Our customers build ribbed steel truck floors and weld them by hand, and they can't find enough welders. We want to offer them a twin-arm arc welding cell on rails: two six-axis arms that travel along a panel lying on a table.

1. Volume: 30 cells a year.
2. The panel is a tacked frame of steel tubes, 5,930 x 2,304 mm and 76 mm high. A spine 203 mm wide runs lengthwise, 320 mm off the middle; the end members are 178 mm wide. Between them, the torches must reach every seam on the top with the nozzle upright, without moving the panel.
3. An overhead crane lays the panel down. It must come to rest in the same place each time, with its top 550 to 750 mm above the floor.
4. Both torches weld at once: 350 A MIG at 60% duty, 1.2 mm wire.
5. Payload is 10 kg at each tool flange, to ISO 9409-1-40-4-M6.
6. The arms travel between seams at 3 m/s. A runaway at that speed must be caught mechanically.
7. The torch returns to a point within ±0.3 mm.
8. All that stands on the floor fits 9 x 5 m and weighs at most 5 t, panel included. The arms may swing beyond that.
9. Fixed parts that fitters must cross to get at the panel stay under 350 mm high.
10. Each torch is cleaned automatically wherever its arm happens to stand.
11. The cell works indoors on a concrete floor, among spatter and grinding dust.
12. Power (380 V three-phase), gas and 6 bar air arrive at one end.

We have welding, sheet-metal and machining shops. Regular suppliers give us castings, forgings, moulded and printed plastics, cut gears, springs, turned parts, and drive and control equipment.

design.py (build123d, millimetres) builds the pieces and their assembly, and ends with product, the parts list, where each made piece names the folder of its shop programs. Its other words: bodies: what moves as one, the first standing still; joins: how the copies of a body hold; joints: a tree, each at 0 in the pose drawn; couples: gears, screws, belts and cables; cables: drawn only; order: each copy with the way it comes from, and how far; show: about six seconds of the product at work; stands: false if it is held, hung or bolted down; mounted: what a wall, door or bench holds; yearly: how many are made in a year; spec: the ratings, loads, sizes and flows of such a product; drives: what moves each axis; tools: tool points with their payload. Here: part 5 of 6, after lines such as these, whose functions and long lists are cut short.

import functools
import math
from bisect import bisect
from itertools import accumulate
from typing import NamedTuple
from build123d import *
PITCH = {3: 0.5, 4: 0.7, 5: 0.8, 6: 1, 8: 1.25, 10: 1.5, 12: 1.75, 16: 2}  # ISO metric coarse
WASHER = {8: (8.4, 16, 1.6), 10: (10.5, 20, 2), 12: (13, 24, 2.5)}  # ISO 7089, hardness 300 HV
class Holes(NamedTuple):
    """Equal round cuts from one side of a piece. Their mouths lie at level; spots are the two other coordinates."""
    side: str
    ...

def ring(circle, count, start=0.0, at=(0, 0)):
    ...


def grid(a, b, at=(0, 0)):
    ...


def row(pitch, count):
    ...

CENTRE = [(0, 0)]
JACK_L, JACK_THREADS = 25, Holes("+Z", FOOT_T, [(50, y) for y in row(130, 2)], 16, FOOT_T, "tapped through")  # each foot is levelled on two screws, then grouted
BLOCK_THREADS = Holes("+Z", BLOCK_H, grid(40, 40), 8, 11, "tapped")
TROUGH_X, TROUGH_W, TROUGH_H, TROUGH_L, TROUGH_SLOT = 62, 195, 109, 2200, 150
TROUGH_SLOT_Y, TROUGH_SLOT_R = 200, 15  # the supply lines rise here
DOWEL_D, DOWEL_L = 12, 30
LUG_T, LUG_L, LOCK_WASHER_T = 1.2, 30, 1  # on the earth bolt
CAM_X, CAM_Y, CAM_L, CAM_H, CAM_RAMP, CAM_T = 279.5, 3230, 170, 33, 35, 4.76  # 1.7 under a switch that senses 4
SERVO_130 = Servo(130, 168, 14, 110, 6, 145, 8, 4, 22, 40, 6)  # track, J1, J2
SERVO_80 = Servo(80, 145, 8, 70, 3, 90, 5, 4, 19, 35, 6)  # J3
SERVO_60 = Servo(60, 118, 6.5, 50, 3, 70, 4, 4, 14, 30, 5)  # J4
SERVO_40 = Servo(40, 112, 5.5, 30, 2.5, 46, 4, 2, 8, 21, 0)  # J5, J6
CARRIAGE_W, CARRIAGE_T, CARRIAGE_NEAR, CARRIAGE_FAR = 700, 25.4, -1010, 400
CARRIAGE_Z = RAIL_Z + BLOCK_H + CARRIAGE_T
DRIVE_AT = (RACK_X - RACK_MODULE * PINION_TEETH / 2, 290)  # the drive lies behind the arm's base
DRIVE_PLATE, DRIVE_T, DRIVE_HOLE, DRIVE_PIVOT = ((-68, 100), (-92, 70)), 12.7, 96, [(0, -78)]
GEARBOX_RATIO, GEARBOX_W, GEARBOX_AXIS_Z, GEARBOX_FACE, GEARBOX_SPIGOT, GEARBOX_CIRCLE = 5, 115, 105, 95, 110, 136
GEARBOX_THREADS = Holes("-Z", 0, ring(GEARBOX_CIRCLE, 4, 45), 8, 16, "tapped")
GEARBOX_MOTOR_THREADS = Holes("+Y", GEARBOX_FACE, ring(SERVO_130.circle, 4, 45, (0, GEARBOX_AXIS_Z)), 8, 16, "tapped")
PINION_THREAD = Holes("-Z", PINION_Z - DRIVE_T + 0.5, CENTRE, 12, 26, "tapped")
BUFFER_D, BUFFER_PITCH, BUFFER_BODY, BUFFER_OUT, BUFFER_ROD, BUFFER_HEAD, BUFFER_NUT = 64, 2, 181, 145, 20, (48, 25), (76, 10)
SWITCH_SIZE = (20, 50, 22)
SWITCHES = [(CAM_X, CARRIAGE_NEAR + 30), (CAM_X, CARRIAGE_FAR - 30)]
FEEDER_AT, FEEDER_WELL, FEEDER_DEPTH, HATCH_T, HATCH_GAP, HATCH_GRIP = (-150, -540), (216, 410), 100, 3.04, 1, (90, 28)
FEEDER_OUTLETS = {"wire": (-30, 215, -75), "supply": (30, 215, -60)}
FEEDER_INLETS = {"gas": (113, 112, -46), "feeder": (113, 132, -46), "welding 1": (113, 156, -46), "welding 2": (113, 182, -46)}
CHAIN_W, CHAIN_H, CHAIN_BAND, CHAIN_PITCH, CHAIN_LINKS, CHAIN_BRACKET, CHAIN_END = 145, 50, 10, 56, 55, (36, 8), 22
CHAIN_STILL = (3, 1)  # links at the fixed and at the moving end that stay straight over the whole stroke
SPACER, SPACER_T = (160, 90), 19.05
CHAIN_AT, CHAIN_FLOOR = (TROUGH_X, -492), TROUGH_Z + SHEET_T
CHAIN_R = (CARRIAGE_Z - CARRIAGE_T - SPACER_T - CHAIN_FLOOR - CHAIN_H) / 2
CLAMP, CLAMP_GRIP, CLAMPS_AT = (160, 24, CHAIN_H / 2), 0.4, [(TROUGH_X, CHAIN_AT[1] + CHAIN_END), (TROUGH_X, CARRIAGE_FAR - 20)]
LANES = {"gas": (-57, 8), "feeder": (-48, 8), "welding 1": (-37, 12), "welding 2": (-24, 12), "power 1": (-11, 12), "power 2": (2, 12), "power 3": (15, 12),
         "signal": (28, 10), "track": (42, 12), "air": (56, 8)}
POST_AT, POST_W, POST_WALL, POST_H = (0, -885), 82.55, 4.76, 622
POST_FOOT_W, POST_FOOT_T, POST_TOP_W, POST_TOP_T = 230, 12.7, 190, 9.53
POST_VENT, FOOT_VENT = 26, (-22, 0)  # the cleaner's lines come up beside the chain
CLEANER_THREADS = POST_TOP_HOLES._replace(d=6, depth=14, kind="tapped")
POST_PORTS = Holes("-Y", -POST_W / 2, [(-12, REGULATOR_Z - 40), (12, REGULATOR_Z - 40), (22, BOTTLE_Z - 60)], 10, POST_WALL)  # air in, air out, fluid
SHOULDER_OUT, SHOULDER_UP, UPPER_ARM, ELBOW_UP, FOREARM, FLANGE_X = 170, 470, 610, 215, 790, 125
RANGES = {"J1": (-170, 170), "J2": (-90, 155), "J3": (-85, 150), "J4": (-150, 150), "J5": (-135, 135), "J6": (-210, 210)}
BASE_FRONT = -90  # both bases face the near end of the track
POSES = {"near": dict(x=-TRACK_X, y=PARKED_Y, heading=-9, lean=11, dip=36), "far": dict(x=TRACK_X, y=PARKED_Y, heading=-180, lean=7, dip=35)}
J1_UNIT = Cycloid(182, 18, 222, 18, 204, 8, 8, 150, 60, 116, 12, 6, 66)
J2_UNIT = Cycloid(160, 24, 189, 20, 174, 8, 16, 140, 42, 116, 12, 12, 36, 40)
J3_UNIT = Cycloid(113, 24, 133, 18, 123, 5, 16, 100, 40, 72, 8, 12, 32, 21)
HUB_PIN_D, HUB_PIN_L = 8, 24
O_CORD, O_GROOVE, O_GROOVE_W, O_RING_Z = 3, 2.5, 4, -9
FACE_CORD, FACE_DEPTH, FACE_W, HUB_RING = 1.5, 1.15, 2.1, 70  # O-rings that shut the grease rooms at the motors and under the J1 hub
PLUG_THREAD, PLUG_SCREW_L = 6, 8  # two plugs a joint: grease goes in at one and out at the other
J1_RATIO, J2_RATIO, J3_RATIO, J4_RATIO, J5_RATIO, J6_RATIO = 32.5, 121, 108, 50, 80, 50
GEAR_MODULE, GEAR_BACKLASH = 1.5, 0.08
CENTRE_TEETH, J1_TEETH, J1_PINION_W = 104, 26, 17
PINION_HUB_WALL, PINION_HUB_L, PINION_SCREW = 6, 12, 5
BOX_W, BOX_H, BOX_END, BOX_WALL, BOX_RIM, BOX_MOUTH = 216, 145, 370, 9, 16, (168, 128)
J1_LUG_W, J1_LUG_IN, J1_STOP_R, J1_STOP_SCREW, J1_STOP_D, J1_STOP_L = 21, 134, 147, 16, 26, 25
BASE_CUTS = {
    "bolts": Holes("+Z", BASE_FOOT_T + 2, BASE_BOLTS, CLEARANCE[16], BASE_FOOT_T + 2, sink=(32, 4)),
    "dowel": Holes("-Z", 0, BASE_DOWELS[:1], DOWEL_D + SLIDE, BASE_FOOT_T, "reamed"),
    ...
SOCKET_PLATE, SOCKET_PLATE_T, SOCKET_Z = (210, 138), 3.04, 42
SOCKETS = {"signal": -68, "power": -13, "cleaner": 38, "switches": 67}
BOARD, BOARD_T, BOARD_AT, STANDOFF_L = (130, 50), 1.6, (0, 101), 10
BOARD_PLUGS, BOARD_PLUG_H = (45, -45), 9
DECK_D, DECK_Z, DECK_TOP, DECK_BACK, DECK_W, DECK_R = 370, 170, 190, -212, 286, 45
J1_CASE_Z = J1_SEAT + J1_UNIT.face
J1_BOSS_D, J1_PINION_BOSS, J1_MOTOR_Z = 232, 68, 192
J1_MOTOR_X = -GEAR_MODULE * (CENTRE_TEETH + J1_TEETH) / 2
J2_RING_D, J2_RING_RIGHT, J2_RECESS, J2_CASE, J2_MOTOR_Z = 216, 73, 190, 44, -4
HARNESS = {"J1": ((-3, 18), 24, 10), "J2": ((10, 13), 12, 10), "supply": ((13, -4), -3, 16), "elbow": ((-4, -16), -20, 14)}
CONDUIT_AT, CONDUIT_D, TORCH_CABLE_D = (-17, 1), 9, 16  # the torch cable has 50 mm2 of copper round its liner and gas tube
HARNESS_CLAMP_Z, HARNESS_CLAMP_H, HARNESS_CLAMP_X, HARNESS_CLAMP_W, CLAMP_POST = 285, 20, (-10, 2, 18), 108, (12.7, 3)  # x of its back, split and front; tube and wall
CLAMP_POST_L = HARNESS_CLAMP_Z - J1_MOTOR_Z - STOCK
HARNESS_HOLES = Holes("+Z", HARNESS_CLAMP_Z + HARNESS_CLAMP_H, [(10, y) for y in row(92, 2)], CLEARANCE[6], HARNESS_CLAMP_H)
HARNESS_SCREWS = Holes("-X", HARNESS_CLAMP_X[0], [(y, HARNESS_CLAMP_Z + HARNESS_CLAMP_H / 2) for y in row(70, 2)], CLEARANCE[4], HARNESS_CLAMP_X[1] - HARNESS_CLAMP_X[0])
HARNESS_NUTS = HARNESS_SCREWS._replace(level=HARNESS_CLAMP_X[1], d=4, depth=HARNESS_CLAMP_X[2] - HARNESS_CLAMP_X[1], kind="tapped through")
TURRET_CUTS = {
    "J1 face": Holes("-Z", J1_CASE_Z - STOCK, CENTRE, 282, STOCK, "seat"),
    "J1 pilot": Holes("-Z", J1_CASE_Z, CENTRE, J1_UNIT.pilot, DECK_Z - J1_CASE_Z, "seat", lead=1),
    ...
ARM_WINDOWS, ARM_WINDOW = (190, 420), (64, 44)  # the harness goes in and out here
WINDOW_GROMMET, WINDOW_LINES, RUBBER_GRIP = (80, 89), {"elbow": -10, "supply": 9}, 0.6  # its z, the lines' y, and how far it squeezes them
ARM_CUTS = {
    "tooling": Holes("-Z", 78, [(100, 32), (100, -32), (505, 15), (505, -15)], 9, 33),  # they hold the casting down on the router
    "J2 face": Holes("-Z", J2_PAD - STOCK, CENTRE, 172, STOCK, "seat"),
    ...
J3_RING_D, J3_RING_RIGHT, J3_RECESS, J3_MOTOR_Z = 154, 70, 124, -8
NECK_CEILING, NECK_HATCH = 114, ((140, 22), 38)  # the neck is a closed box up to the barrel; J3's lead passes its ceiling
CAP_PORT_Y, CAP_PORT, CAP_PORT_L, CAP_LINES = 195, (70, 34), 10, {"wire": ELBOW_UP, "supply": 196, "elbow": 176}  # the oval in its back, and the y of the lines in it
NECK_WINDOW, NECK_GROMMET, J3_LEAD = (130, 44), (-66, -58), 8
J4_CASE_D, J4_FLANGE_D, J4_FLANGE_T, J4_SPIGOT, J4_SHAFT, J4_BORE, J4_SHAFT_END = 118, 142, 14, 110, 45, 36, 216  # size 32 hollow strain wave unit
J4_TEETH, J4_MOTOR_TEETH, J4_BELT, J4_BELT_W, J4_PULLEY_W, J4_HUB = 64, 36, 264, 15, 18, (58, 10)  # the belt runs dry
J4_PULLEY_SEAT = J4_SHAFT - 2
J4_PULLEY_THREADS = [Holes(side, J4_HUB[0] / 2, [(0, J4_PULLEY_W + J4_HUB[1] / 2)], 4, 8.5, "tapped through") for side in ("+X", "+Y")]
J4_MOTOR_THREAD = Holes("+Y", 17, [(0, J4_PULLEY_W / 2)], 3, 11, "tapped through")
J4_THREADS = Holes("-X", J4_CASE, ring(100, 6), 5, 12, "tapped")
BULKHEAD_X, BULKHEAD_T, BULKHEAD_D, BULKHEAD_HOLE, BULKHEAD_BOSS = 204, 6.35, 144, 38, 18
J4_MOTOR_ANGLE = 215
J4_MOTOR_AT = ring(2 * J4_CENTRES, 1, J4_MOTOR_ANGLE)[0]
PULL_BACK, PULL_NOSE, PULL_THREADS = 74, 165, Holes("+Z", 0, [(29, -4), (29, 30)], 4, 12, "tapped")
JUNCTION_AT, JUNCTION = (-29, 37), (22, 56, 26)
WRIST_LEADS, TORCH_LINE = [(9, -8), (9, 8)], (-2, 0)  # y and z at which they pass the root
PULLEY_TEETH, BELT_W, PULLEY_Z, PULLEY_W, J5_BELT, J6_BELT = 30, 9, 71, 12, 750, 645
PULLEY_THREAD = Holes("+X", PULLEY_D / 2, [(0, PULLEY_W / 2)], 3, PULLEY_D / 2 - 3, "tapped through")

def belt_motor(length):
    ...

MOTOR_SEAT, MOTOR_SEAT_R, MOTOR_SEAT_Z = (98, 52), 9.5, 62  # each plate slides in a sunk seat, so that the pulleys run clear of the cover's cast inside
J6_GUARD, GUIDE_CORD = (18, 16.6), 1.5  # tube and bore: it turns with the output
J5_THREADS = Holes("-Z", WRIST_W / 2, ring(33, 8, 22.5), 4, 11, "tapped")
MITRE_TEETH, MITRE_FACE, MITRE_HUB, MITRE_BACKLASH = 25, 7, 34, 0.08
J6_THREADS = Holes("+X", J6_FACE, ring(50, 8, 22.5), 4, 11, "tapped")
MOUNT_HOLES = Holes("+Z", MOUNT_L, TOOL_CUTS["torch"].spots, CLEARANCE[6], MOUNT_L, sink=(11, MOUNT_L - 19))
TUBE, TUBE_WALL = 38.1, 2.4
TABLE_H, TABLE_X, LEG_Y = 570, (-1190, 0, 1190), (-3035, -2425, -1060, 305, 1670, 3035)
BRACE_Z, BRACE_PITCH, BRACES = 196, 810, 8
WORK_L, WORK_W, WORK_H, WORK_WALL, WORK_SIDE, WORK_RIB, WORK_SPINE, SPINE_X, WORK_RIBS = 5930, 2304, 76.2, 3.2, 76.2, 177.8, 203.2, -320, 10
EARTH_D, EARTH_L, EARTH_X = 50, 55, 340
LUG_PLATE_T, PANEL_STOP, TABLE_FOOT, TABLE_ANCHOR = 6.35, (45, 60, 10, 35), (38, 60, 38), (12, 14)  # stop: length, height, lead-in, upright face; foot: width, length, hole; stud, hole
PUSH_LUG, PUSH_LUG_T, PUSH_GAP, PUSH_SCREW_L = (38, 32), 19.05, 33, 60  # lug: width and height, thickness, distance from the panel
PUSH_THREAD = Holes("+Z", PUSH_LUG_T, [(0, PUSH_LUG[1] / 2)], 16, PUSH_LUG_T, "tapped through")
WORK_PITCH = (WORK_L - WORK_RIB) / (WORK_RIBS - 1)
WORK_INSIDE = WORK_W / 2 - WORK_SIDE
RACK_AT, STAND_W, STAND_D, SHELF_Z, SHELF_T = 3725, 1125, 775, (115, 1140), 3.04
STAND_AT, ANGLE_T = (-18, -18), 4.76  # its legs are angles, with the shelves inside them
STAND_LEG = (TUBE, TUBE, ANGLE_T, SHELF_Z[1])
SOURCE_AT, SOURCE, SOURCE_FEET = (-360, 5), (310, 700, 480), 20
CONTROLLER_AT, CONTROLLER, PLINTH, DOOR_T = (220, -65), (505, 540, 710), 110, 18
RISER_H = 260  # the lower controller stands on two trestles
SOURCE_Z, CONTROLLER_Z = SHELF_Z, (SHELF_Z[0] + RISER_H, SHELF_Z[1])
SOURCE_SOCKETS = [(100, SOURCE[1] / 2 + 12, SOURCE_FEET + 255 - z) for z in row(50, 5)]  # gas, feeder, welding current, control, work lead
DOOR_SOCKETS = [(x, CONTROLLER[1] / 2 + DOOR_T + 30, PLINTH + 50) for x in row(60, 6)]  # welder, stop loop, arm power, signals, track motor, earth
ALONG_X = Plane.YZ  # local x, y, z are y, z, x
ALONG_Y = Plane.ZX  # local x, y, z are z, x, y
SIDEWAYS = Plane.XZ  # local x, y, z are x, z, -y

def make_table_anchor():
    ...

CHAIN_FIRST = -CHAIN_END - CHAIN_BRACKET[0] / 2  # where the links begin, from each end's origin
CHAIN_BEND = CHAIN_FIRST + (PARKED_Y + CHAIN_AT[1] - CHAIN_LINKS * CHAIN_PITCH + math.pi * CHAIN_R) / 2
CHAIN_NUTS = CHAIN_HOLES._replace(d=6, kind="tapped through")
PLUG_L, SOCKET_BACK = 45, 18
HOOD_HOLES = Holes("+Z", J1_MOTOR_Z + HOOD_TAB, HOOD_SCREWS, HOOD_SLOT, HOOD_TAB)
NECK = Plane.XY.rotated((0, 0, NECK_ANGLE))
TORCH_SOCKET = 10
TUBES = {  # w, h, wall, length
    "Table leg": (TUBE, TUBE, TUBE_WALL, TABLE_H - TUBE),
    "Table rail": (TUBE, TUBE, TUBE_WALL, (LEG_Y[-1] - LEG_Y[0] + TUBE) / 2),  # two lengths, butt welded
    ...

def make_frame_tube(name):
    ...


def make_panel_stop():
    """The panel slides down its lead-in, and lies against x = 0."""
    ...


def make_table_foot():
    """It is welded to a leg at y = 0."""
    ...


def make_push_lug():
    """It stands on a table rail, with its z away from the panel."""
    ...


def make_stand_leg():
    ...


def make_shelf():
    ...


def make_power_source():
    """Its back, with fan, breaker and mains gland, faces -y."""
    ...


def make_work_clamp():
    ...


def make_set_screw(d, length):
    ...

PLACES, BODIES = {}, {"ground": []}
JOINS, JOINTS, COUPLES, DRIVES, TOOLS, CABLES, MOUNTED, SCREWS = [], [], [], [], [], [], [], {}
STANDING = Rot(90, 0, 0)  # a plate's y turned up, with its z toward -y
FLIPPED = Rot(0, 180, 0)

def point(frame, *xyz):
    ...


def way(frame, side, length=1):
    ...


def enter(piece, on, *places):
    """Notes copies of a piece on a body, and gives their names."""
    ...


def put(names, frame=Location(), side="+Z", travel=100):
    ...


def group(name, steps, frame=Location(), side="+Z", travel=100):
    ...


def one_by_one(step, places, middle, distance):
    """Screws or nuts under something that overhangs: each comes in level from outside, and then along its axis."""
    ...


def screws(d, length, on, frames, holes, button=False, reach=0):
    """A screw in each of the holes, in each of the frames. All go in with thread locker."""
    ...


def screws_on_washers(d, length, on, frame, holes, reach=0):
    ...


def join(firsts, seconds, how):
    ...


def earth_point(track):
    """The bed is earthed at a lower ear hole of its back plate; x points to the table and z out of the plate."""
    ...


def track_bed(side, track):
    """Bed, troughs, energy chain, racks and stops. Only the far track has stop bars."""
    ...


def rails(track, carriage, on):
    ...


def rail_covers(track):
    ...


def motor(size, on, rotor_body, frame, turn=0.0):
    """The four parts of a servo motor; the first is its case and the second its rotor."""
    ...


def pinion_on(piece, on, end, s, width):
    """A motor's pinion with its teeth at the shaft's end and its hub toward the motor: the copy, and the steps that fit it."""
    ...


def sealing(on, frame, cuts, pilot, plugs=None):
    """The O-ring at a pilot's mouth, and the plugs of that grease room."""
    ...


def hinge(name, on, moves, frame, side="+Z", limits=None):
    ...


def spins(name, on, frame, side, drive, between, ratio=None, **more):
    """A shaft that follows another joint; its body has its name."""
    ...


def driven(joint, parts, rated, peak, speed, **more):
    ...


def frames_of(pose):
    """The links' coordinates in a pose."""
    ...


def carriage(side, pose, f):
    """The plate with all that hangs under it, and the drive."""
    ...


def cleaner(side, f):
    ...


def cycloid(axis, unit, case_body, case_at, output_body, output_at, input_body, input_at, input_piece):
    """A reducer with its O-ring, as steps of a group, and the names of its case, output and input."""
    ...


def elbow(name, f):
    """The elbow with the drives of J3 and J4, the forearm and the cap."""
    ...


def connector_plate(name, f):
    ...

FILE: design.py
def arm(side, pose, f):
    name = lambda word: f"{side} {word}"
    base, turret, upper = name("carriage"), name("turret"), name("upper arm")
    c, t, s, u = f["carriage"], f["turret"], f["shoulder"], f["upper arm"]
    drawn = {"J1": pose["heading"] - BASE_FRONT, "J2": -pose["lean"], "J3": -pose["dip"] - pose["lean"], "J4": 0, "J5": pose["dip"] - 90, "J6": 0}
    chain = [base, turret, upper, name("elbow"), name("forearm"), name("wrist"), name("flange")]
    axes = [(t, "+Z"), (s, "-Z"), (f["elbow"], "+Z"), (f["forearm"], "+X"), (f["fork"], "+Z"), (f["flange"], "+Z")]
    for (axis, angle), on, moves, (frame, about) in zip(drawn.items(), chain, chain[1:], axes):
        hinge(name(axis), on, moves, frame, about, [end - angle for end in RANGES[axis]])
    TOOLS.append({"on": f"Tool flange-{len(TOOLS) + 1}", "at": point(f["flange"], 0, 0, 0), "payload_kg": 10})

    down = Pos(0, 0, J1_CASE_Z) * Rot(180, 0, 0)
    unit, j1 = cycloid("J1", J1_UNIT, turret, t * down, base, c * down, name("J1 gear"), t * down, "J1 centre gear")
    casting, seal = enter("Turret", turret, t), enter("Shaft seal", turret, t * Pos(0, 0, DECK_Z))
    foot, sleeve = enter("Base", base, c), enter("Cable tube", base, c)
    join(casting, seal, "press")
    join(foot, sleeve, "press")
    lower = [put(casting), put(seal, side="-Z", travel=60)] + group(name("J1 unit"), unit, side="-Z", travel=80) + [screws(8, 35, turret, t * down, J1_UNIT.case_holes())]
    stop_at = t * TURRET_CUTS["J1 stop"].places(TURRET_CUTS["J1 stop"].sink[1])[0]
    lower += [put(enter("Stop sleeve", turret, stop_at), stop_at, travel=30), screws(J1_STOP_SCREW, 45, turret, stop_at, Holes("+Z", J1_STOP_L, CENTRE, J1_STOP_SCREW, J1_STOP_L))]
    steps = [put(foot), *sealing(base, c, BASE_CUTS, "tube"), put(sleeve, travel=130)] + group(name("turret group"), lower, travel=160) + [screws(12, 40, base, c, BASE_CUTS["hub screws"], reach=50)]

    motor_at, mesh = t * Pos(J1_MOTOR_X, 0, J1_MOTOR_Z) * FLIPPED, 180 / J1_TEETH
    servo = motor(130, turret, name("J1 rotor"), motor_at, mesh)
    pinion, fitting = pinion_on("J1 pinion", name("J1 rotor"), motor_at * Rot(0, 0, mesh) * Pos(0, 0, SERVO_130.shaft_l), SERVO_130, J1_PINION_W)
    spins(name("J1 gear"), turret, t, "+Z", name("J1"), [j1[2], j1[1]], J1_RATIO, unit=True)
    spins(name("J1 rotor"), turret, motor_at, "-Z", name("J1 gear"), pinion + j1[2:], -CENTRE_TEETH / J1_TEETH)
    driven(name("J1"), servo, 490, 1225, 200)
    steps += sealing(turret, t, TURRET_CUTS, "motor", "J1 plugs") + [put(enter("Clamp post", turret, *[t * p for p in HARNESS_HOLES.places(HARNESS_CLAMP_H + CLAMP_POST_L / 2)]), travel=40)]
    steps += [put(enter("Harness clamp", turret, t), travel=40), screws(6, 120, turret, t, HARNESS_HOLES), put(enter("Harness clamp bar", turret, t), t, "-X", 30), screws(4, 25, turret, t, HARNESS_SCREWS)]
    steps += group(name("J1 motor"), [put(servo), *fitting], travel=60) + [screws(8, 25, turret, motor_at, SERVO_130.holes(), reach=160)]

    case_at, motor_at = s * Pos(0, 0, J2_CASE), s * Pos(0, 0, J2_MOTOR_Z) * Rot(0, 0, 90)
    unit, j2 = cycloid("J2", J2_UNIT, turret, case_at, upper, u * Pos(0, 0, J2_CASE), name("J2 rotor"), motor_at, "J2 input gear")
    servo = motor(130, turret, name("J2 rotor"), motor_at)
    spins(name("J2 rotor"), turret, motor_at, "-Z", name("J2"), [j2[2], j2[1]], J2_RATIO, unit=True)
    driven(name("J2"), servo, 610, 1850, 200)
    steps += group(name("J2 unit"), unit, s, "+Z", 80) + [screws(8, 35, turret, case_at, J2_UNIT.case_holes())]
    steps += sealing(turret, t, TURRET_CUTS, "J2 motor", "J2 plugs") + [put(servo, s, "-Z", 90), screws(8, 25, turret, motor_at, SERVO_130.holes(), reach=160)]
    hood, edging = enter("Turret hood", turret, t), enter("Hood edge strip", turret, t)
    join(hood, edging, "glue")
    steps += [put(hood, travel=200), screws(5, 12, turret, t, HOOD_HOLES), put(edging, travel=30)]
    link, grommets = enter("Upper arm", upper, u), enter("Window grommet", upper, *[u * Pos(x, 0, 0) for x in ARM_WINDOWS])
    join(link, grommets, "press")
    steps += [put(link, s, "+Z", 40), put(grommets, s, "-Z", 20), *screws_on_washers(12, 40, upper, u, ARM_CUTS["J2 screws"], 60)]
    steps += group(name("elbow group"), elbow(name, f), s, "-Z", 40) + screws_on_washers(8, 45, upper, u, ARM_CUTS["J3 screws"], 50)
    steps = group(name("arm"), steps + connector_plate(name, f), travel=250)
    steps += one_by_one(screws(16, 45, base, c, BASE_CUTS["bolts"]), [c * p for p in BASE_CUTS["bolts"].places()], (pose["x"], pose["y"], None), 30)
    mount, neck = enter("Torch mount", name("flange"), f["flange"]), enter("Torch neck", name("flange"), f["flange"])
    return steps + [{"put": mount + neck, "path": [[0, 0, -10], way(t, "+X", 250)]}, screws(6, 30, name("flange"), f["flange"], MOUNT_HOLES)]


def welded_frame(members):
    """Tubes and angles as (piece, place, the way it comes), each welded to those before it that it touches."""
    boxes, steps = [], []
    for piece, place, side in members:
        w, h, _, length = TUBES.get(piece, STAND_LEG)
        ends = [point(place, k * w / 2, k * h / 2, k * length / 2) for k in (-1, 1)]
        low, high, copy = [min(v) for v in zip(*ends)], [max(v) for v in zip(*ends)], enter(piece, "ground", place)
        for other, a, b in boxes:
            shared = sorted(min(high[k], b[k]) - max(low[k], a[k]) for k in range(3))
            if shared[0] > -0.01 and shared[1] > 1:
                join(copy, other, "weld")
        boxes.append((copy, low, high))
        steps.append(put(copy, side=side))
    return boxes, steps


LYING_X, LYING_Y = ALONG_X.location, SIDEWAYS.location


def table_and_work():
    top, bays = TABLE_H - TUBE / 2, list(zip(LEG_Y, LEG_Y[1:]))
    members = [("Table leg", Pos(x, y, (TABLE_H - TUBE) / 2), "+Z") for x in TABLE_X for y in LEG_Y]
    members += [("Long brace" if k else "Short brace", Pos(x, (a + b) / 2, BRACE_Z) * LYING_Y, "+Z") for x in TABLE_X for k, (a, b) in enumerate(bays)]
    members += [("Cross brace", Pos(0, LEG_Y[0] + TUBE + k * BRACE_PITCH, BRACE_Z + TUBE) * LYING_X, "+Z") for k in range(BRACES)]
    members += [("Table rail", Pos(x, y, top) * LYING_Y, "+Z") for x in TABLE_X for y in row(TUBES["Table rail"][3], 2)]
    members += [("Table bearer", Pos(x, y, top) * LYING_X, "+Z") for x in row(TABLE_X[2], 2) for y in LEG_Y[1:-1]]
    table, steps = welded_frame(members)
    resting_on = lambda *spot: [copy[0] for copy, low, high in table if all(a - 0.01 < v < b + 0.01 for a, v, b in zip(low, spot, high))]
    for x, y, turn in [(WORK_W / 2, y, 0) for y in (LEG_Y[1], LEG_Y[-2])] + [(0, WORK_L / 2, 90)]:
        at = Pos(x, y, TABLE_H) * Rot(0, 0, turn)
        stop = enter("Panel stop", "ground", at * Pos(0, LUG_PLATE_T / 2, 0) * STANDING)
        join(stop, resting_on(*point(at, PANEL_STOP[0] - 5, 0, 0)), "weld")
        steps.append(put(stop))
    pushes = []
    for x, y, turn in ((-WORK_W / 2, LEG_Y[3], 180), (0, -WORK_L / 2, -90)):
        at = Pos(x, y, TABLE_H) * Rot(0, 0, turn) * Pos(PUSH_GAP, 0, 0) * ALONG_X.location
        lug = enter("Push lug", "ground", at)
        screw = enter("Push screw", "ground", at * PUSH_THREAD.places(PUSH_LUG_T + PUSH_GAP - PUSH_SCREW_L)[0])
        join(lug, resting_on(*point(at, 0, 0, 5)), "weld")
        steps.append(put(lug))
        pushes.append(put(screw, at, travel=PUSH_SCREW_L + 5))
    anchors = []
    for x, y in [(x, y) for x in TABLE_X[::2] for y in LEG_Y[2::2]]:
        foot = enter("Table foot", "ground", Pos(x, y + TUBE / 2, 0))
        anchors += enter("Table anchor", "ground", Pos(x, y + TUBE / 2 + TABLE_FOOT[2], 0))
        join(foot, resting_on(x, y, 0), "weld")
        join(anchors[-1:], foot, "glue")
        steps.append(put(foot, side="+Y", travel=30))
        MOUNTED.extend(foot)
    z, ribs = TABLE_H + WORK_H / 2, row(WORK_PITCH, WORK_RIBS)
    long_x, short_x = (WORK_INSIDE + SPINE_X + WORK_SPINE / 2) / 2, (SPINE_X - WORK_SPINE / 2 - WORK_INSIDE) / 2
    members = [("Panel side", Pos(x, 0, z) * LYING_Y, "+Z") for x in row(WORK_W - WORK_SIDE, 2)]
    members += [("Panel end", Pos(0, y, z) * LYING_X, "+Z") for y in (ribs[0], ribs[-1])] + [("Panel spine", Pos(SPINE_X, 0, z) * LYING_Y, "+Z")]
    members += [("Long panel rib", Pos(long_x, y, z) * LYING_X, "+Z") for y in ribs[1:-1]]
    members += [("Short panel rib", Pos(short_x, y, z) * LYING_X, "+Z") for y in ribs[1:-1] + [y + WORK_PITCH / 2 for y in ribs[WORK_RIBS // 2:-1]]]
    work, laying = welded_frame(members)
    for side, _, _ in work[:2]:
        join(side, [copy[0] for copy, low, high in table if copy[0].startswith("Table bearer") and low[0] < PLACES["Panel side"][int(side[0][-1]) - 1].position.X < high[0]], "rests")
    clamps = enter("Work clamp", "ground", *[Pos(x, WORK_L / 2, z) * ALONG_Y.location for x in row(2 * EARTH_X, 2)])
    join(clamps, work[3][0], "magnet")
    return group("table", steps, travel=700) + [put(anchors, travel=50)] + group("work", laying) + pushes + [put(clamps, side="+Y", travel=30)]


def supplies():
    """The rack with a power source and a controller on each shelf."""
    at, x, y = Pos(0, RACK_AT, 0), (STAND_W - TUBE) / 2, (STAND_D - TUBE) / 2
    stand = at * Pos(*STAND_AT, 0)
    members = [("Stand leg", stand * Pos(a, b, SHELF_Z[1] / 2) * Rot(0, 0, 90 * k), "+Z") for k, (a, b) in enumerate(grid(2 * x, 2 * y))]
    for z in SHELF_Z:
        members += [("Stand rail", stand * Pos(0, s * (y - ANGLE_T), z - SHELF_T - TUBE / 2) * LYING_X, "+Z") for s in (-1, 1)]
        members += [("Stand tie", stand * Pos(s * (x - ANGLE_T), 0, z - SHELF_T - TUBE / 2) * LYING_Y, "+Z") for s in (-1, 1)]
    frame, steps = welded_frame(members)
    MOUNTED.extend(copy[0] for copy, _, _ in frame[:4])  # they only stand on the floor
    shelves = enter("Shelf", "ground", *[stand * Pos(0, 0, z - SHELF_T) for z in SHELF_Z])
    join(shelves[:1], [copy[0] for copy, _, _ in frame[4:8]], "weld")
    join(shelves[1:], [copy[0] for copy, _, _ in frame[8:]], "weld")
    under, (w, l, _) = at * Pos(*CONTROLLER_AT, SHELF_Z[0]), CONTROLLER
    members = [("Trestle leg", under * Pos(a, b, (RISER_H - TUBE) / 2), "+Z") for a, b in grid(w - TUBE, l - TUBE)]
    members += [("Trestle rail", under * Pos(a, 0, RISER_H - TUBE / 2) * LYING_Y, "+Z") for a in row(w - TUBE, 2)]
    trestles, raising = welded_frame(members)
    join(shelves[:1], [copy[0] for copy, _, _ in trestles[:4]], "weld")
    steps = group("stand", steps[:8] + [put(shelves[:1], travel=1100)] + raising + steps[8:] + [put(shelves[1:])])
    bearers = {"Power source": (shelves[:1], shelves[1:]), "Controller": ([copy[0] for copy, _, _ in trestles[4:]], shelves[1:])}
    for piece, spot, levels in (("Power source", SOURCE_AT, SOURCE_Z), ("Controller", CONTROLLER_AT, CONTROLLER_Z)):
        for z, bearer in zip(levels, bearers[piece]):
            unit = enter(piece, "ground", at * Pos(*spot, z))
            join(unit, bearer, "rests")
            steps.append({"put": unit, "path": [[0, 0, 10], [0, 900, 0]]})
    return steps


ORDER = table_and_work() + supplies()
for SIDE, POSE in POSES.items():
    FRAMES = frames_of(POSE)
    ORDER += track_bed(SIDE, FRAMES["track"]) + rails(FRAMES["track"], FRAMES["carriage"], f"{SIDE} carriage") + carriage(SIDE, POSE, FRAMES)
    ORDER += rail_covers(FRAMES["track"]) + arm(SIDE, POSE, FRAMES) + cleaner(SIDE, FRAMES)


# ================================================================ cables
CABLE_BEND, LOOP_BEND, TORCH_BEND, CONDUIT_BEND = 3.1, 100, 100, 160  # diameters at the least, and the radii that the free loops and the wire get where there is room
FLOOR_X, FLOOR_PITCH, FLOOR_TURN = (-240, 360), 15, 550  # the first line of each side under the table, and where they turn off to the track
OUTSIDE, INSIDE = "black rubber", "#e4e3de plastic"


def on(body_name, frame, *corners, radius=0):
    return [(body_name, (frame * Pos(*xyz)).position, radius) for xyz in corners]


def cable(d, finish, corners, radius=0):
    """A line from corner to corner, bent round each; as wide as its radius or the corner's."""
    runs = [b - a for (_, a, _), (_, b, _) in zip(corners, corners[1:])]
    ways = [run.normalized() for run in runs]
    turns = [0, *(math.tan(math.radians(a.get_angle(b)) / 2) for a, b in zip(ways, ways[1:])), 0]
    room = [run.length / (p + q + 1e-9) for run, p, q in zip(runs, turns, turns[1:])]
    through = [(*corners[0][:2], ways[0])]
    for k, ((body_name, corner, wide), a, b) in enumerate(zip(corners[1:], ways, ways[1:])):
        lead = max(CABLE_BEND * d, min(wide or radius, room[k], room[k + 1])) * turns[k + 1]
        through += [(body_name, corner - a * lead, a), (body_name, corner + b * lead, b)]
    through.append((*corners[-1][:2], ways[-1]))
    apart = [p for p, q in zip(through, through[1:]) if (q[1] - p[1]).length > 2] + through[-1:]
    CABLES.append({"d": d, "finish": finish, "through": [[body_name, [round(v, 2) for v in at], [round(v, 4) for v in to]] for body_name, at, to in apart]})


def unit_socket(spot, socket, z):
    return spot[0] + socket[0], RACK_AT + spot[1] + socket[1], z + socket[2]


def to_floor(start, x, y, z):
    """Out of a socket on the rack's far side, across to x and down."""
    across = [(x, y, start[2] - 60)] if abs(x - start[0]) > 1 else []
    return [start, (start[0], y, start[2]), *across, (x, y, z)]


def trailing(side, level, f, lane, start=None):
    """From the rack over the floor under the table, under the bed, up into the trough, and through the energy chain to the carriage's clamp. A line with no start begins on the floor."""
    (across, d), track, c, last = LANES[lane], f["track"], f["carriage"], len(LANES) - 1
    k, at, clamped = list(LANES).index(lane), TROUGH_X + across, CHAIN_FLOOR + CHAIN_H / 2
    behind = RACK_AT + STAND_D / 2 + 70 + FLOOR_PITCH * (last - k if level else last + 1 + k)
    x, turn = FLOOR_X[level] + FLOOR_PITCH * k, FLOOR_TURN + FLOOR_PITCH * (k if level else last - k)
    corners = on("ground", Location(), *(to_floor(start, x, behind, d / 2) if start else [(x, behind, d / 2)]), (x, turn, d / 2))
    corners += on("ground", track, (at, turn, d / 2), (at, TROUGH_SLOT_Y + 40, d / 2), (at, TROUGH_SLOT_Y - 30, clamped))
    return corners + chain_bend(track, at) + on(f"{side} carriage", c, (at, CHAIN_AT[1] + CHAIN_FIRST, clamped + 2 * CHAIN_R - CARRIAGE_Z))


def chain_bend(track, x):
    return on("ground", track, *[(x, CHAIN_BEND - CHAIN_R, CHAIN_FLOOR + CHAIN_H / 2 + z) for z in (0, 2 * CHAIN_R)], radius=CHAIN_R)


def chain_bands(side, f):
    """The rolling links of the energy chain, as a line for each of its side bands."""
    fixed, moving = [CHAIN_FIRST - links * CHAIN_PITCH for links in CHAIN_STILL]
    for x in row(CHAIN_W - CHAIN_BAND, 2):
        start = on("ground", f["track"], (TROUGH_X + x, fixed, CHAIN_FLOOR + CHAIN_H / 2))
        end = on(f"{side} carriage", f["carriage"], (TROUGH_X + x, CHAIN_AT[1] + moving, -CARRIAGE_T - SPACER_T - CHAIN_H / 2))
        cable(CHAIN_BAND, "black plastic", start + chain_bend(f["track"], TROUGH_X + x) + end)


def in_one_plug(spot, count):
    """Where several cables leave one plug that points along y."""
    return [(spot[0] + x, spot[1], spot[2] + z) for x, z in ring(15, count)][::-1]


def supply_lines(side, level, f):
    c, carrier, chained, under = f["carriage"], f"{side} carriage", -CARRIAGE_T - SPACER_T - CLAMP[2], -CARRIAGE_T - CLAMP[2]
    gas, feeder, current, control, work = [unit_socket(SOURCE_AT, s, SOURCE_Z[level]) for s in SOURCE_SOCKETS]
    welder, _, power, signal, track, earth = [unit_socket(CONTROLLER_AT, s, CONTROLLER_Z[level]) for s in DOOR_SOCKETS]
    plug = lambda name: (-SOCKETS[name], BOX_END + SOCKET_PLATE_T + PLUG_L, SOCKET_Z)
    lane = lambda name: TROUGH_X + LANES[name][0]
    to_far_clamp = lambda name, start: trailing(side, level, f, name, start) + on(carrier, c, (lane(name), -300, chained), (lane(name), -100, under))
    for (name, spot), start in zip(FEEDER_INLETS.items(), (gas, feeder, *in_one_plug(current, 2))):
        inlet = Vector(*FEEDER_AT, -CARRIAGE_T) + spot
        cable(LANES[name][1], OUTSIDE, trailing(side, level, f, name, start) + on(carrier, c, (lane(name), inlet.Y, chained), inlet))
    for name, start, (x, y, z), out in zip(("power 1", "power 2", "power 3", "signal"), (*in_one_plug(power, 3), signal), (*in_one_plug(plug("power"), 3), plug("signal")), (50, 90, 70, 40)):
        cable(LANES[name][1], OUTSIDE, to_far_clamp(name, start) + on(carrier, c, (lane(name), y + out, under), (x, y + out, z), (x, y, z)))
    x, y, z = DRIVE_AT[0] - SERVO_130.plug[1], DRIVE_AT[1] + GEARBOX_FACE - SERVO_130.plug[2], DRIVE_T + GEARBOX_AXIS_Z
    cable(12, OUTSIDE, to_far_clamp("track", track) + on(carrier, c, (lane("track"), y - 30, under), (x - 50, y, 10), (x - 50, y, z), (x, y, z)))
    x, z, behind = (2 * level - 1) * EARTH_X, TABLE_H + WORK_H / 2, RACK_AT + STAND_D / 2 + 50
    cable(14, OUTSIDE, on("ground", Location(), *to_floor(work, x, behind, 7), (x, WORK_L / 2 + 120, 7), (x, WORK_L / 2 + 120, z), (x, WORK_L / 2 + EARTH_L, z)))
    cable(8, OUTSIDE, on("ground", Location(), control, (control[0], control[1] + 30, control[2]), (welder[0], control[1] + 30, welder[2]), welder))
    lug, behind, high = earth_point(f["track"]), RACK_AT + STAND_D / 2 + 70 + FLOOR_PITCH * (2 * len(LANES) + level), LOCK_WASHER_T + 4
    cable(6, "#9ac432 plastic", on("ground", Location(), earth, (earth[0], behind, earth[2]), (earth[0], behind, 20), (point(lug, 90, 0, 0)[0], behind, 20)) + on("ground", lug, (90, 0, high), (LUG_L, 0, high)))

    # on the carriage: the limit switches
    gland, low = CAM_X - SWITCH_SIZE[0] / 2 - 8, -CARRIAGE_T - SWITCH_SIZE[2] / 2
    (_, near), (_, far), (x, y, z) = *SWITCHES, plug("switches")
    cable(5, OUTSIDE, on(carrier, c, (gland, near, low), (-33, near, low), (-33, -330, low), (x - 4, -260, low), (x - 4, y + 20, low), (x - 4, y + 20, z), (x - 4, y, z)))
    cable(5, OUTSIDE, on(carrier, c, (gland, far, low), (225, far, low), (225, y + 20, low), (150, y + 20, -15), (x + 4, y + 20, -15), (x + 4, y + 20, z), (x + 4, y, z)))

    # in the post: the cleaner's lead, air to the regulator and on, and the fluid
    post, head, (x, y, z) = c * Pos(*POST_AT, POST_FOOT_T), POST_H + POST_TOP_T - 8, plug("cleaner")
    air_in, air_out, fluid = POST_PORTS.mouths()
    vent = FOOT_VENT[0]
    cable(8, OUTSIDE, on(carrier, post, (-5, 4, head), (vent - 2, 4, 60), (vent - 2, 4, -78)) + on(carrier, c, (vent - 2, -800, -32), (vent - 2, -320, -32), (x - 12, -240, -32), (x - 12, 40, -32), (x, y + 35, -32), (x, y + 35, z), (x, y, z)))
    cable(8, OUTSIDE, trailing(side, level, f, "air") + on(carrier, c, (lane("air"), -420, chained), (190, -420, -32), (190, -965, -32), (vent, -965, -32))
          + on(carrier, post, (vent + 2, -4, -78), (vent + 2, -4, 60), (air_in.X, -10, air_in.Z), air_in))
    cable(8, OUTSIDE, on(carrier, post, air_out, (air_out.X, -5, air_out.Z), (6, 2, head - 30), (6, 2, head)))
    cable(4, OUTSIDE, on(carrier, post, fluid, (fluid.X, -20, fluid.Z), (fluid.X, -20, head - 80), (0, -8, head - 30), (0, -8, head)))

def arm_lines(side, f):
    base, turret, upper, elbow_body, forearm_body_name, wrist, flange = [f"{side} {link}" for link in ("carriage", "turret", "upper arm", "elbow", "forearm", "wrist", "flange")]
    c, t, u, e, fa = f["carriage"], f["turret"], f["upper arm"], f["elbow"], f["forearm"]
    back, neck = BOX_END + SOCKET_PLATE_T - SOCKET_BACK, e * NECK.location
    signal, power, z = -SOCKETS["signal"], -SOCKETS["power"], SOCKET_Z

    split_x, clamp_top, turned_by = HARNESS_CLAMP_X[1], HARNESS_HOLES.level, POSES[side]["heading"] - BASE_FRONT

    def twisted(spot, low, highs=(60, 105, 150, 195)):
        """Up the cable tube. The lines lie loose from the base's plugs to the clamp, and straight at the middle of J1's range."""
        turns = [corner for k, high in enumerate(highs) for corner in on(turret if k > 1 else base, c * Rot(0, 0, BASE_FRONT + turned_by * k / len(highs)), (*spot, high))]
        return on(base, c * Rot(0, 0, BASE_FRONT), (*spot, low)) + turns

    def to_the_clamp(line, low):
        spot, y, _ = HARNESS[line]
        return twisted(spot, low) + on(turret, t, (split_x, y, HARNESS_CLAMP_Z - 12))

    def up_the_tube(socket_x, lane, line):
        return on(base, c, (socket_x, back, z), (socket_x, back - 40, z), (lane, 230, 12), (lane, 110, 12)) + to_the_clamp(line, 12)

    def through_the_arm(line, over, out):
        """From the clamp in a free loop over the J2 motor, along the inside of the upper arm, and in a second loop behind J3 to the cap. over, out: how far outside the other line it runs in each.
        The J2 loop is 855 long or more, and needs 780 at +155 degrees; the J3 loop is 700 or more, and needs 645 at -85."""
        y, (first, second), across, entry = HARNESS[line][1], ARM_WINDOWS, WINDOW_LINES[line], CAP_LINES[line]
        return (on(turret, t, (split_x, y, 450 + over), (10 - over, 265 + over, 570 + over), radius=LOOP_BEND + over) + on(upper, u, (first + over, across, -260 - over), radius=LOOP_BEND + over)
                + on(upper, u, (first, across, 0), (first, across, 133), (second, across, 133), (second, across, 28)) + on(upper, u, (UPPER_ARM - 45, 140 + out, 36), radius=LOOP_BEND)
                + on(elbow_body, e, (-150 - out, -70 - out / 2, 36), (-135 - out, 100, 36), (-30 - out, entry, 0), radius=LOOP_BEND))

    plug_z = J1_MOTOR_Z - SERVO_130.plug[2]
    cable(10, INSIDE, up_the_tube(power + 16, 48, "J1") + on(turret, t, (split_x, HARNESS["J1"][1], plug_z), (-25, 113, plug_z), (J1_MOTOR_X, 113, plug_z), (J1_MOTOR_X, SERVO_130.plug[1], plug_z)))
    x, y = SHOULDER_OUT - SERVO_130.plug[1], -SERVO_130.plug[2] - J2_MOTOR_Z
    cable(10, INSIDE, up_the_tube(power, 20, "J2") + on(turret, t, (split_x, HARNESS["J2"][1], clamp_top + 20), (20, 16, 405), (x - 50, y, SHOULDER_UP - 20), (x, y, SHOULDER_UP)))
    junction = lambda dy, dz: (BULKHEAD_X - JUNCTION[2], ELBOW_UP + JUNCTION_AT[0] + dy, JUNCTION_AT[1] + dz)
    cable(14, INSIDE, up_the_tube(power - 16, -24, "elbow") + through_the_arm("elbow", 18, 0) + on(elbow_body, e, (80, CAP_LINES["elbow"], 0), (145, junction(-3, 0)[1], JUNCTION_AT[1]), junction(-3, 0)))
    board = BOX_END + SOCKET_PLATE_T - STANDOFF_L - BOARD_T - BOARD_PLUG_H
    for x, socket_x, up in zip(BOARD_PLUGS, (signal, power), (0, 20)):
        cable(5, INSIDE, on(base, c, (socket_x, back, z + up), (socket_x, back - 30, z + up), (x, back - 30, BOARD_AT[1]), (x, board, BOARD_AT[1])))
    for line, down, out in (("cleaner", 7, 52), ("switches", -7, 62)):  # on to the signal socket
        x = -SOCKETS[line]
        cable(4, INSIDE, on(base, c, (x, back, z), (x, back - out + 20, z), (x, back - out, z + 22), (signal - down, back - out, z + 22), (signal - down, back - out + 25, z - 5), (signal - down, back, z - 5)))

    # from the junction block
    (hatch_x, hatch_z), x, z = NECK_HATCH[0], SERVO_80.plug[1], J3_MOTOR_Z + SERVO_80.plug[2]
    cable(J3_LEAD, INSIDE, on(elbow_body, e, junction(-6, 14), (hatch_x + 5, *junction(-6, 14)[1:]), (hatch_x, NECK_CEILING + 10, hatch_z))
          + on(elbow_body, neck, (NECK_WINDOW[0], -5, 0), (NECK_WINDOW[0], -105, 0)) + on(elbow_body, e, (130, 0, z), (x, 0, z)))
    x, ((y, z), (y_out, z_out)) = BULKHEAD_X + SERVO_60.plug[2], [ring(2 * (SERVO_60.plug[1] + out), 1, J4_MOTOR_ANGLE - 90, J4_MOTOR_AT)[0] for out in (0, 25)]
    cable(6, INSIDE, on(elbow_body, e, junction(-6, -15), (160, *junction(-6, -15)[1:]), (x, ELBOW_UP + y_out, z_out), (x, ELBOW_UP + y, z)))
    for length, (up, across), (dz, entry) in zip((J5_BELT, J6_BELT), WRIST_LEADS, ((17, (7, 10)), (9, (-4, 11.5)))):
        (x, y), z = belt_motor(length), math.copysign(MOTOR_SEAT_Z + SERVO_40.plug[2], across)
        cable(6, INSIDE, on(elbow_body, e, junction(7, dz), (158, *junction(7, dz)[1:]), (158, ELBOW_UP + entry[0], entry[1]), (J4_SHAFT_END + 20, ELBOW_UP + entry[0], entry[1]))
              + on(forearm_body_name, fa, (-55, 11, 0.4 * across + 2), (-5, up, across), (35, up, across), (x - 48, -12, z), (x, -12, z), (x, y - SERVO_40.plug[1], z)))

    # From the feeder to the pull drive: the supply line goes with the harness. The wire's conduit turns freely in the cable tube, and hangs in one wide bow on the arm's left, long enough for all of J2 and J3.
    wire, supply = [Vector(*FEEDER_AT, -CARRIAGE_T) + spot for spot in FEEDER_OUTLETS.values()]
    cable(HARNESS["supply"][2], INSIDE, on(base, c, supply, supply + (0, 90, 0)) + to_the_clamp("supply", supply.Z) + through_the_arm("supply", 0, 18) + on(elbow_body, e, (PULL_BACK, CAP_LINES["supply"], 0)))
    cable(CONDUIT_D, INSIDE, on(base, c, wire, wire + (0, 70, 0)) + twisted(CONDUIT_AT, wire.Z, (75,)) + on(turret, t, (*CONDUIT_AT, 270), (*CONDUIT_AT, 480)) + on(upper, u, (330, 130, -400))
          + on(elbow_body, e, (-190, 130, -330), (-130, ELBOW_UP, 0), (PULL_BACK, ELBOW_UP, 0)), CONDUIT_BEND)

    # The torch cable: current, wire, gas and the collision sensor's two cores. It bows up between the prongs, by the length that J5 takes at 135 degrees.
    cable(TORCH_CABLE_D, INSIDE, on(elbow_body, e, (PULL_NOSE, ELBOW_UP, 0), (J4_SHAFT_END, ELBOW_UP, 0)) + on(forearm_body_name, fa, (-20, *TORCH_LINE), (60, *TORCH_LINE), (205, -20, 0), (300, 104, 0))
          + on(wrist, f["wrist"], (-130, 0, 0)) + on(flange, f["flange"], (0, 0, TORCH_SOCKET)), TORCH_BEND)


for LEVEL, (SIDE, POSE) in enumerate(POSES.items()):
    supply_lines(SIDE, LEVEL, frames_of(POSE))
    arm_lines(SIDE, frames_of(POSE))
    chain_bands(SIDE, frames_of(POSE))
LOWER, UPPER = [unit_socket(CONTROLLER_AT, DOOR_SOCKETS[1], z) for z in CONTROLLER_Z]
cable(8, OUTSIDE, on("ground", Location(), LOWER, (LOWER[0], RACK_AT + STAND_D / 2 + 20, LOWER[2]), (UPPER[0], RACK_AT + STAND_D / 2 + 20, UPPER[2]), UPPER))  # stop loop
# ================================================================ the pieces
DARK, BLACK, WHITE, TURQUOISE, RED = "#4c4c4e paint", "#222226 paint", "#f4f3ee paint", "#96ecdc paint", "#a3161a paint"
S355, S235, SHEET, GEAR_STEEL, IRON, ALLOY = "structural steel S355", "mild steel S235", "steel DC01", "alloy steel 42CrMo4", "ductile iron", "aluminium A356"


def made(names, material, finish, **more):
    return {name: {"folder": name.lower().replace(" ", "_"), "material": material, "finish": finish, **more} for name in names}


def threads(*groups):
    return [{"male": False, "d": h.d, "pitch": PITCH[h.d], "from": list(a), "to": list(b)} for h in groups for a, b in zip(h.mouths(), h.mouths(h.depth))]


def bought(name, finish, material, parts):
    """A unit that is sold as one: parts gives each piece's grams, and then its tapped holes."""
    entries = {piece: facts if isinstance(facts, tuple) else (facts,) for piece, facts in parts.items()}
    return {piece: {"bought": name, "finish": finish, "material": material, "grams": grams, **({"threads": threads(*holes)} if holes else {})} for piece, (grams, *holes) in entries.items()}


def servo_parts(size, rating, grams):
    name = f"AC servo motor {size} flange 200 V {rating} with oil seal, 24 V brake and absolute encoder"
    return {**bought(name, WHITE, "steel", {f"Motor {size}": 0.55 * grams, f"Brake {size}": 0.18 * grams, f"Encoder {size}": 0.05 * grams}), **bought(name, "steel", "steel", {f"Rotor {size}": 0.22 * grams})}


PIECES = {
    **made(["End beam", "Middle beam", "Cross tube", "Middle cross tube", "Joint plate", "End plate", "Stop plate", "Foot", "Gusset", "Ear rib", "Carriage plate", "Striker"], S355, DARK),
    **made(["End rail pad", "Middle rail pad", "End rack ledge", "Front rack ledge", "Middle rack ledge", "Drive plate", "Chain spacer", "Feeder hatch"], S235, DARK),
    **made(["Limit cam", "Stop bar", "End rail cover", "Middle rail cover"], S235, TURQUOISE),
    **made(["Cover stiffener", "End trough", "Middle trough", "Trough cap"], SHEET, TURQUOISE),
    **made(["Rack"], "steel C45", "blackened steel"),
    **made(["Track pinion", "J1 pinion"], GEAR_STEEL, "steel"),
    **made(["End washer", "Wrist motor plate", "J4 motor plate", "Clamp post"], S235, "zinc steel"),
    **made(["Cable tube"], "steel C45", "zinc steel"),
    **made(["Post", "Post foot", "Post top"], S235, WHITE),
    **made(["Base"], IRON, BLACK),
    **made(["Connector plate"], S235, BLACK),
    **made(["Turret"], IRON, WHITE),
    **made(["Turret hood", "Upper arm", "Elbow", "Forearm", "Right cover", "Left cover"], ALLOY, WHITE),
    **made(["Wrist housing", "Tool flange"], "aluminium 6061-T6", WHITE),
    **made(["Bearing carrier"], "steel C45", "steel"),
    **made(["Elbow cap", "Cable guide"], "PA12", WHITE),
    **made(["Pinion guard"], "PA12", DARK),
    **made(["Encoder board"], "FR4", "green"),
    **made([name for name in TUBES if not name.count("anel")] + ["Stand leg", "Shelf", "Panel stop", "Push lug", "Table foot"], S235, "#303034 paint"),
    **made([name for name in TUBES if name.count("anel")], S235, RED),
    **bought("linear guide size 30, profile rail with hole caps and ball blocks", "steel", "steel", {"Rail": 14800, "Runner block": (880, BLOCK_THREADS)}),
    **bought("right-angle planetary gearbox 115, 5:1", "blackened steel", "steel", {"Track gearbox": (8500, GEARBOX_THREADS, GEARBOX_MOTOR_THREADS), "Track gearbox output": (3000, PINION_THREAD), "Track gearbox input": 500}),
    **servo_parts(130, "2 kW 6.4 N m 3000 rpm (5000 at most)", 8400),
    **servo_parts(80, "1 kW 3.2 N m 3000 rpm (5000 at most)", 3600),
    **servo_parts(60, "400 W 1.27 N m 3000 rpm (6000 at most)", 1700),
    **servo_parts(40, "150 W 0.48 N m 3000 rpm (6000 at most)", 800),
    **bought("hollow cycloidal reducer size 50C, 32.5:1, with centre gear", "steel", "steel", {"J1 reducer": 6000, "J1 reducer output": (7200, J1_UNIT.hub_threads()), "J1 centre gear": 2200}),
    **bought("cycloidal reducer size 80N, 121:1", "steel", "steel", {"J2 reducer": 3400, "J2 reducer output": (5700, J2_UNIT.hub_threads()), "J2 input gear": 200}),
    **bought("cycloidal reducer size 25N, 108:1", "steel", "steel", {"J3 reducer": 1400, "J3 reducer output": (2250, J3_UNIT.hub_threads()), "J3 input gear": 150}),
    **bought("sealed hollow strain wave reducer size 32, 50:1, with cable guard tube", "#d4d3ce paint", "steel", {"J4 reducer": (1300, J4_THREADS), "J4 reducer output": 1500, "J4 wave generator": 700, "J4 guard tube": 190}),
    **bought("strain wave reducer size 17, 80:1", "steel", "steel", {"J5 reducer": 260, "J5 reducer output": (280, J5_THREADS), "J5 wave generator": 80}),
    **bought("sealed hollow strain wave reducer size 17, 50:1, with cable guard tube", "steel", "steel", {"J6 reducer": 340, "J6 reducer output": (420, J6_THREADS), "J6 wave generator": 170, "J6 guard tube": 32}),
    **bought(f"hardened mitre gear pair, module {GEAR_MODULE}, {MITRE_TEETH} teeth, shaft and bore finished to order", "steel", "steel", {"Mitre pinion": 100, "Mitre wheel": 70}),
    **bought("ball bearing 6811 2RS, 55 x 72 x 9", "steel", "steel", {"Wrist bearing outer ring": 55, "Wrist bearing inner ring": 28}),
    **bought("timing pulley HTD 3M, 30 teeth, bore 8", "aluminium", "aluminium", {"Pulley": (20, PULLEY_THREAD)}),
    **bought(f"timing pulley HTD 3M, {J4_TEETH} teeth, bore {J4_PULLEY_SEAT}", "aluminium", "aluminium", {"J4 pulley": (95, *J4_PULLEY_THREADS)}),
    **bought(f"timing pulley HTD 3M, {J4_MOTOR_TEETH} teeth, bore {SERVO_60.shaft} with keyway", "aluminium", "aluminium", {"J4 motor pulley": (35, J4_MOTOR_THREAD)}),
    **bought(f"timing belt HTD {J4_BELT}-3M-{J4_BELT_W}", "black rubber", "rubber CR", {"J4 belt": 10}),
    **bought(f"timing belt HTD {J5_BELT}-3M-9", "black rubber", "rubber CR", {"J5 belt": 17}),
    **bought(f"timing belt HTD {J6_BELT}-3M-9", "black rubber", "rubber CR", {"J6 belt": 15}),
    **bought("radial shaft seal 60 x 75 x 8", "black rubber", "rubber NBR", {"Shaft seal": 22}),
    **bought("robot MIG torch 350 A with insulated collision sensor", WHITE, "aluminium", {"Torch mount": 1300, "Torch neck": 700}),
    **bought("robot wire feeder 24 V 80 W in an open case, with gas valve and 5 kg spool", "black plastic", "aluminium", {"Wire feeder": 12500}),
    **bought("compact wire pull drive 24 V 40 W for push-pull feed, 350 A", "black plastic", "aluminium", {"Pull drive": (1100, PULL_THREADS)}),
    **bought("torch cleaning station 24 V, 6 bar, with wire cutter", WHITE, "aluminium", {"Torch cleaner": (11000, CLEANER_THREADS)}),
    **bought("spatter catch tray", WHITE, "steel", {"Spatter tray": 450}),
    **bought("air filter regulator G1/4 with bracket", WHITE, "aluminium", {"Air regulator": 400}),
    **bought("anti-spatter fluid bottle 1 l in its holder", WHITE, "HDPE", {"Oil bottle": 1300}),
    **bought("twin inductive proximity switch 24 V", "black plastic", "PBT", {"Limit switch": 60}),
    **bought("circular signal connector M23, 26 poles, flanged socket and plug", "nickel", "brass", {"Signal connector": 150}),
    **bought("circular connector MIL-DTL-5015 40-10, 500 V, 4 poles of 80 A, 9 of 46 A and 16 of 13 A, flanged socket and plug", "nickel", "aluminium", {"Power connector": 520}),
    **bought("sensor connector M12, 8 poles, flanged socket and plug", "nickel", "brass", {"Sensor connector": 45}),
    **bought("harness junction block with keyed plugs, 630 V 25 A", "black plastic", "PA6", {"Junction block": 70}),
    **bought("MIG power source 350 A, 380 V three-phase", "#b8262a paint", "steel", {"Power source": 55000}),
    **bought("seven-axis robot controller 380 V 4.5 kVA with breaker, 200 V drivers and two-channel stop circuit", "#e6e6e2 paint", "steel", {"Controller": 65000}),
    **bought("chemical anchor M16 with nut and washer", "zinc steel", "steel", {"Anchor": 125}),
    **bought("chemical anchor M12 with nut and washer", "zinc steel", "steel", {"Table anchor": 55}),
    **bought(f"energy chain 35 x 125, radius 75, {CHAIN_LINKS} links of {CHAIN_PITCH}, with end brackets", "black plastic", "PA6-GF30", {"Chain fixed end": 400, "Chain moving end": (200, CHAIN_NUTS)}),
    **bought("half of a split strain relief clamp for ten lines", "black plastic", "PA6", {"Cable clamp": 90}),
    **bought("split strain relief clamp for four cables, with brass nuts", "black plastic", "PA6", {"Harness clamp": (38, HARNESS_NUTS), "Harness clamp bar": 18}),
    **bought("slit rubber grommet 64 x 44 for two cables", "black rubber", "rubber EPDM", {"Window grommet": 30}),
    **bought("slit rubber grommet 70 x 34 for three cables", "black rubber", "rubber EPDM", {"Cap grommet": 20}),
    **bought("slit rubber grommet 44 for one cable", "black rubber", "rubber EPDM", {"Neck grommet": 14}),
    **bought("steel stop bush 16 x 26 x 25 with a polyurethane jacket", "black rubber", "steel", {"Stop sleeve": 35}),
    **bought("rubber edge grommet 150 x 150", "black rubber", "rubber EPDM", {"Trough grommet": 25}),
    **bought("rubber grommet 26 x 19", "black rubber", "rubber EPDM", {"Grommet": 4}),
    **bought("rubber grommet 64 x 57", "black rubber", "rubber EPDM", {"Feed grommet": 20}),
    **bought("rubber edge strip, 170 long", "black rubber", "rubber EPDM", {"Hood edge strip": 5}),
    **bought("slit rubber grommet 56 for three cables", "black rubber", "rubber EPDM", {"Root grommet": 30}),
    **bought("earth ring lug M12 for 6 mm2", "tin", "copper", {"Earth lug": 8}),
    **bought("serrated lock washer DIN 6798 A13", "zinc steel", "steel", {"Earth lock washer": 2}),
    **bought("work clamp 400 A with switchable magnet", "steel", "neodymium magnet", {"Work clamp": 450}),
    "Buffer": {"bought": "hydraulic shock absorber M64 x 2, stroke 100, 3400 J", "finish": "blackened steel", "material": "steel", "grams": 3700,
               "threads": [{"male": True, "d": BUFFER_D, "pitch": BUFFER_PITCH, "from": [0, 0, 0], "to": [0, 0, -BUFFER_BODY]}]},
    "Buffer nut": {"bought": "locking ring M64 x 2", "finish": "blackened steel", "material": "steel", "grams": 100,
                   "threads": [{"male": False, "d": BUFFER_D, "pitch": BUFFER_PITCH, "from": [0, 0, 0], "to": [0, 0, BUFFER_NUT[1]]}]},
    "Guide O-ring": {"bought": f"ORING {J6_GUARD[0] - 0.5:g}x{GUIDE_CORD}"},
    **{f"{axis} O-ring": {"bought": f"ORING {unit.pilot - 2 * O_GROOVE:g}x{O_CORD}"} for axis, unit in (("J1", J1_UNIT), ("J2", J2_UNIT), ("J3", J3_UNIT))},
    **{f"Face O-ring {s.spigot}": {"bought": f"ORING {s.spigot}x{FACE_CORD}"} for s in (SERVO_130, SERVO_80)},
    "Grease plug": {"bought": f"self-sealing button screw M{PLUG_THREAD} x {PLUG_SCREW_L}", "finish": "steel", "material": "steel", "grams": 3,
                    "threads": [{"male": True, "d": PLUG_THREAD, "pitch": PITCH[PLUG_THREAD], "from": [0, 0, 0], "to": [0, 0, -PLUG_SCREW_L]}]},
    "Shaft bearing outer ring": {"bought": "BEARING 6900"},
    "Shaft bearing inner ring": {"bought": "BEARING 6900"},
    "Nut M12": {"bought": "ISO4032 M12"},
    "Dowel": {"bought": f"ISO2338 {DOWEL_D}x{DOWEL_L}"},
    "Hub pin": {"bought": f"ISO2338 {HUB_PIN_D}x{HUB_PIN_L}"},
    "Levelling screw": {"bought": f"ISO4026 M{JACK_THREADS.d}x{JACK_L}"},
    "Push screw": {"bought": f"ISO4026 M{PUSH_THREAD.d}x{PUSH_SCREW_L}"},
    "J4 set screw": {"bought": "ISO4026 M4x8"},
    **{f"Washer M{d}": {"bought": f"ISO7089 M{d}"} for d in WASHER},
    "Pulley set screw": {"bought": "ISO4026 M3x8"},
    "Pinion set screw": {"bought": f"ISO4026 M{PINION_SCREW}x{PINION_HUB_WALL}"},
    "Standoff": {"bought": f"STANDOFF M3x{STANDOFF_L}"},
    **{name: {"bought": f"{'ISO7380' if button else 'ISO4762'} M{d}x{length}"} for name, (d, length, button) in SCREWS.items()},
}


def copies(piece, shape):
    return [place * shape for place in PLACES[piece]]


WELD_CYCLE = [  # seconds, arc on, then track and J1 to J6 of the near and of the far arm
    (0.4, False, (0, 0, -4.5, 8.5, 0, -13, 0), (0, 0, -3.5, 7.5, 0, -11, 0)),  # lift clear of the ribs
    (1.8, False, (2630, 11, -9.5, 2.5, 10.5, -11.5, 3.5), (2630, -2.5, -13.5, -2.5, -10, -10.5, -5)),  # run to the eighth rib
    (0.3, False, (2630, 11.5, -7.5, -3, 10.5, -3.5, 4), (2630, -2.5, -11.5, -8, -10, -2.5, -5.5)),
    (0.8, True, (2800, 11.5, -7.5, -3, 10.5, -3.5, 4), (2800, -2.5, -11.5, -8, -10, -2.5, -5.5)),  # across its end
    (0.4, False, (2800, 29.5, -12, -6.5, -17, 2.5, -12.5), (2800, -21, -16, -11.5, 17.5, 3.5, 11)),
    (0.4, True, (2800, 26, 6, 7.5, -19, 7, -11), (2800, -17.5, 2, 2.5, 20, 8, 10)),  # along its edge
    (0.4, True, (2800, 24, 21.5, 24, -21, 7.5, -9.5), (2800, -15, 17.5, 18.5, 21.5, 8.5, 8.5)),
    (0.4, True, (2800, 22, 37, 42.5, -22.5, 5, -7), (2800, -13.5, 33, 37.5, 23, 6.5, 6.5)),
    (0.6, False, (2800, 3.5, 9.5, 66.5, -4.5, -36, 5.5), (2800, 5.5, 5.5, 61.5, 5, -35, -6)),
    (0.9, False, (2800, -84, -6.5, 44, -13, -21, 24), (2800, 78, -10.5, 39, 12, -19.5, -22)),  # over the torch cleaner
]
SHOW = [{"move": {f"{side} {joint}": value for side, values in zip(POSES, arms) for joint, value in zip(("track", *RANGES), values)}, "seconds": seconds, "steady": arc}
        for seconds, arc, *arms in WELD_CYCLE]


if __name__ == "__main__":
    assembly = Compound(children=[
        *copies("Table leg", make_frame_tube("Table leg")),  # Table leg
        *copies("Short brace", make_frame_tube("Short brace")),  # Short brace
        *copies("Long brace", make_frame_tube("Long brace")),  # Long brace
        *copies("Cross brace", make_frame_tube("Cross brace")),  # Cross brace
        *copies("Table rail", make_frame_tube("Table rail")),  # Table rail
        *copies("Table bearer", make_frame_tube("Table bearer")),  # Table bearer
        *copies("Panel stop", make_panel_stop()),  # Panel stop
        *copies("Push lug", make_push_lug()),  # Push lug
        *copies("Table foot", make_table_foot()),  # Table foot
        *copies("Table anchor", make_table_anchor()),  # Table anchor
        *copies("Panel side", make_frame_tube("Panel side")),  # Panel side
        *copies("Panel end", make_frame_tube("Panel end")),  # Panel end
        *copies("Panel spine", make_frame_tube("Panel spine")),  # Panel spine
        *copies("Long panel rib", make_frame_tube("Long panel rib")),  # Long panel rib
        *copies("Short panel rib", make_frame_tube("Short panel rib")),  # Short panel rib
        *copies("Push screw", make_set_screw(PUSH_THREAD.d, PUSH_SCREW_L)),  # Push screw
        *copies("Work clamp", make_work_clamp()),  # Work clamp
        *copies("Stand leg", make_stand_leg()),  # Stand leg
        *copies("Stand rail", make_frame_tube("Stand rail")),  # Stand rail
        *copies("Stand tie", make_frame_tube("Stand tie")),  # Stand tie
        *copies("Shelf", make_shelf()),  # Shelf
        *copies("Trestle leg", make_frame_tube("Trestle leg")),  # Trestle leg
        *copies("Trestle rail", make_frame_tube("Trestle rail")),  # Trestle rail
        *copies("Power source", make_power_source()),  # Power source
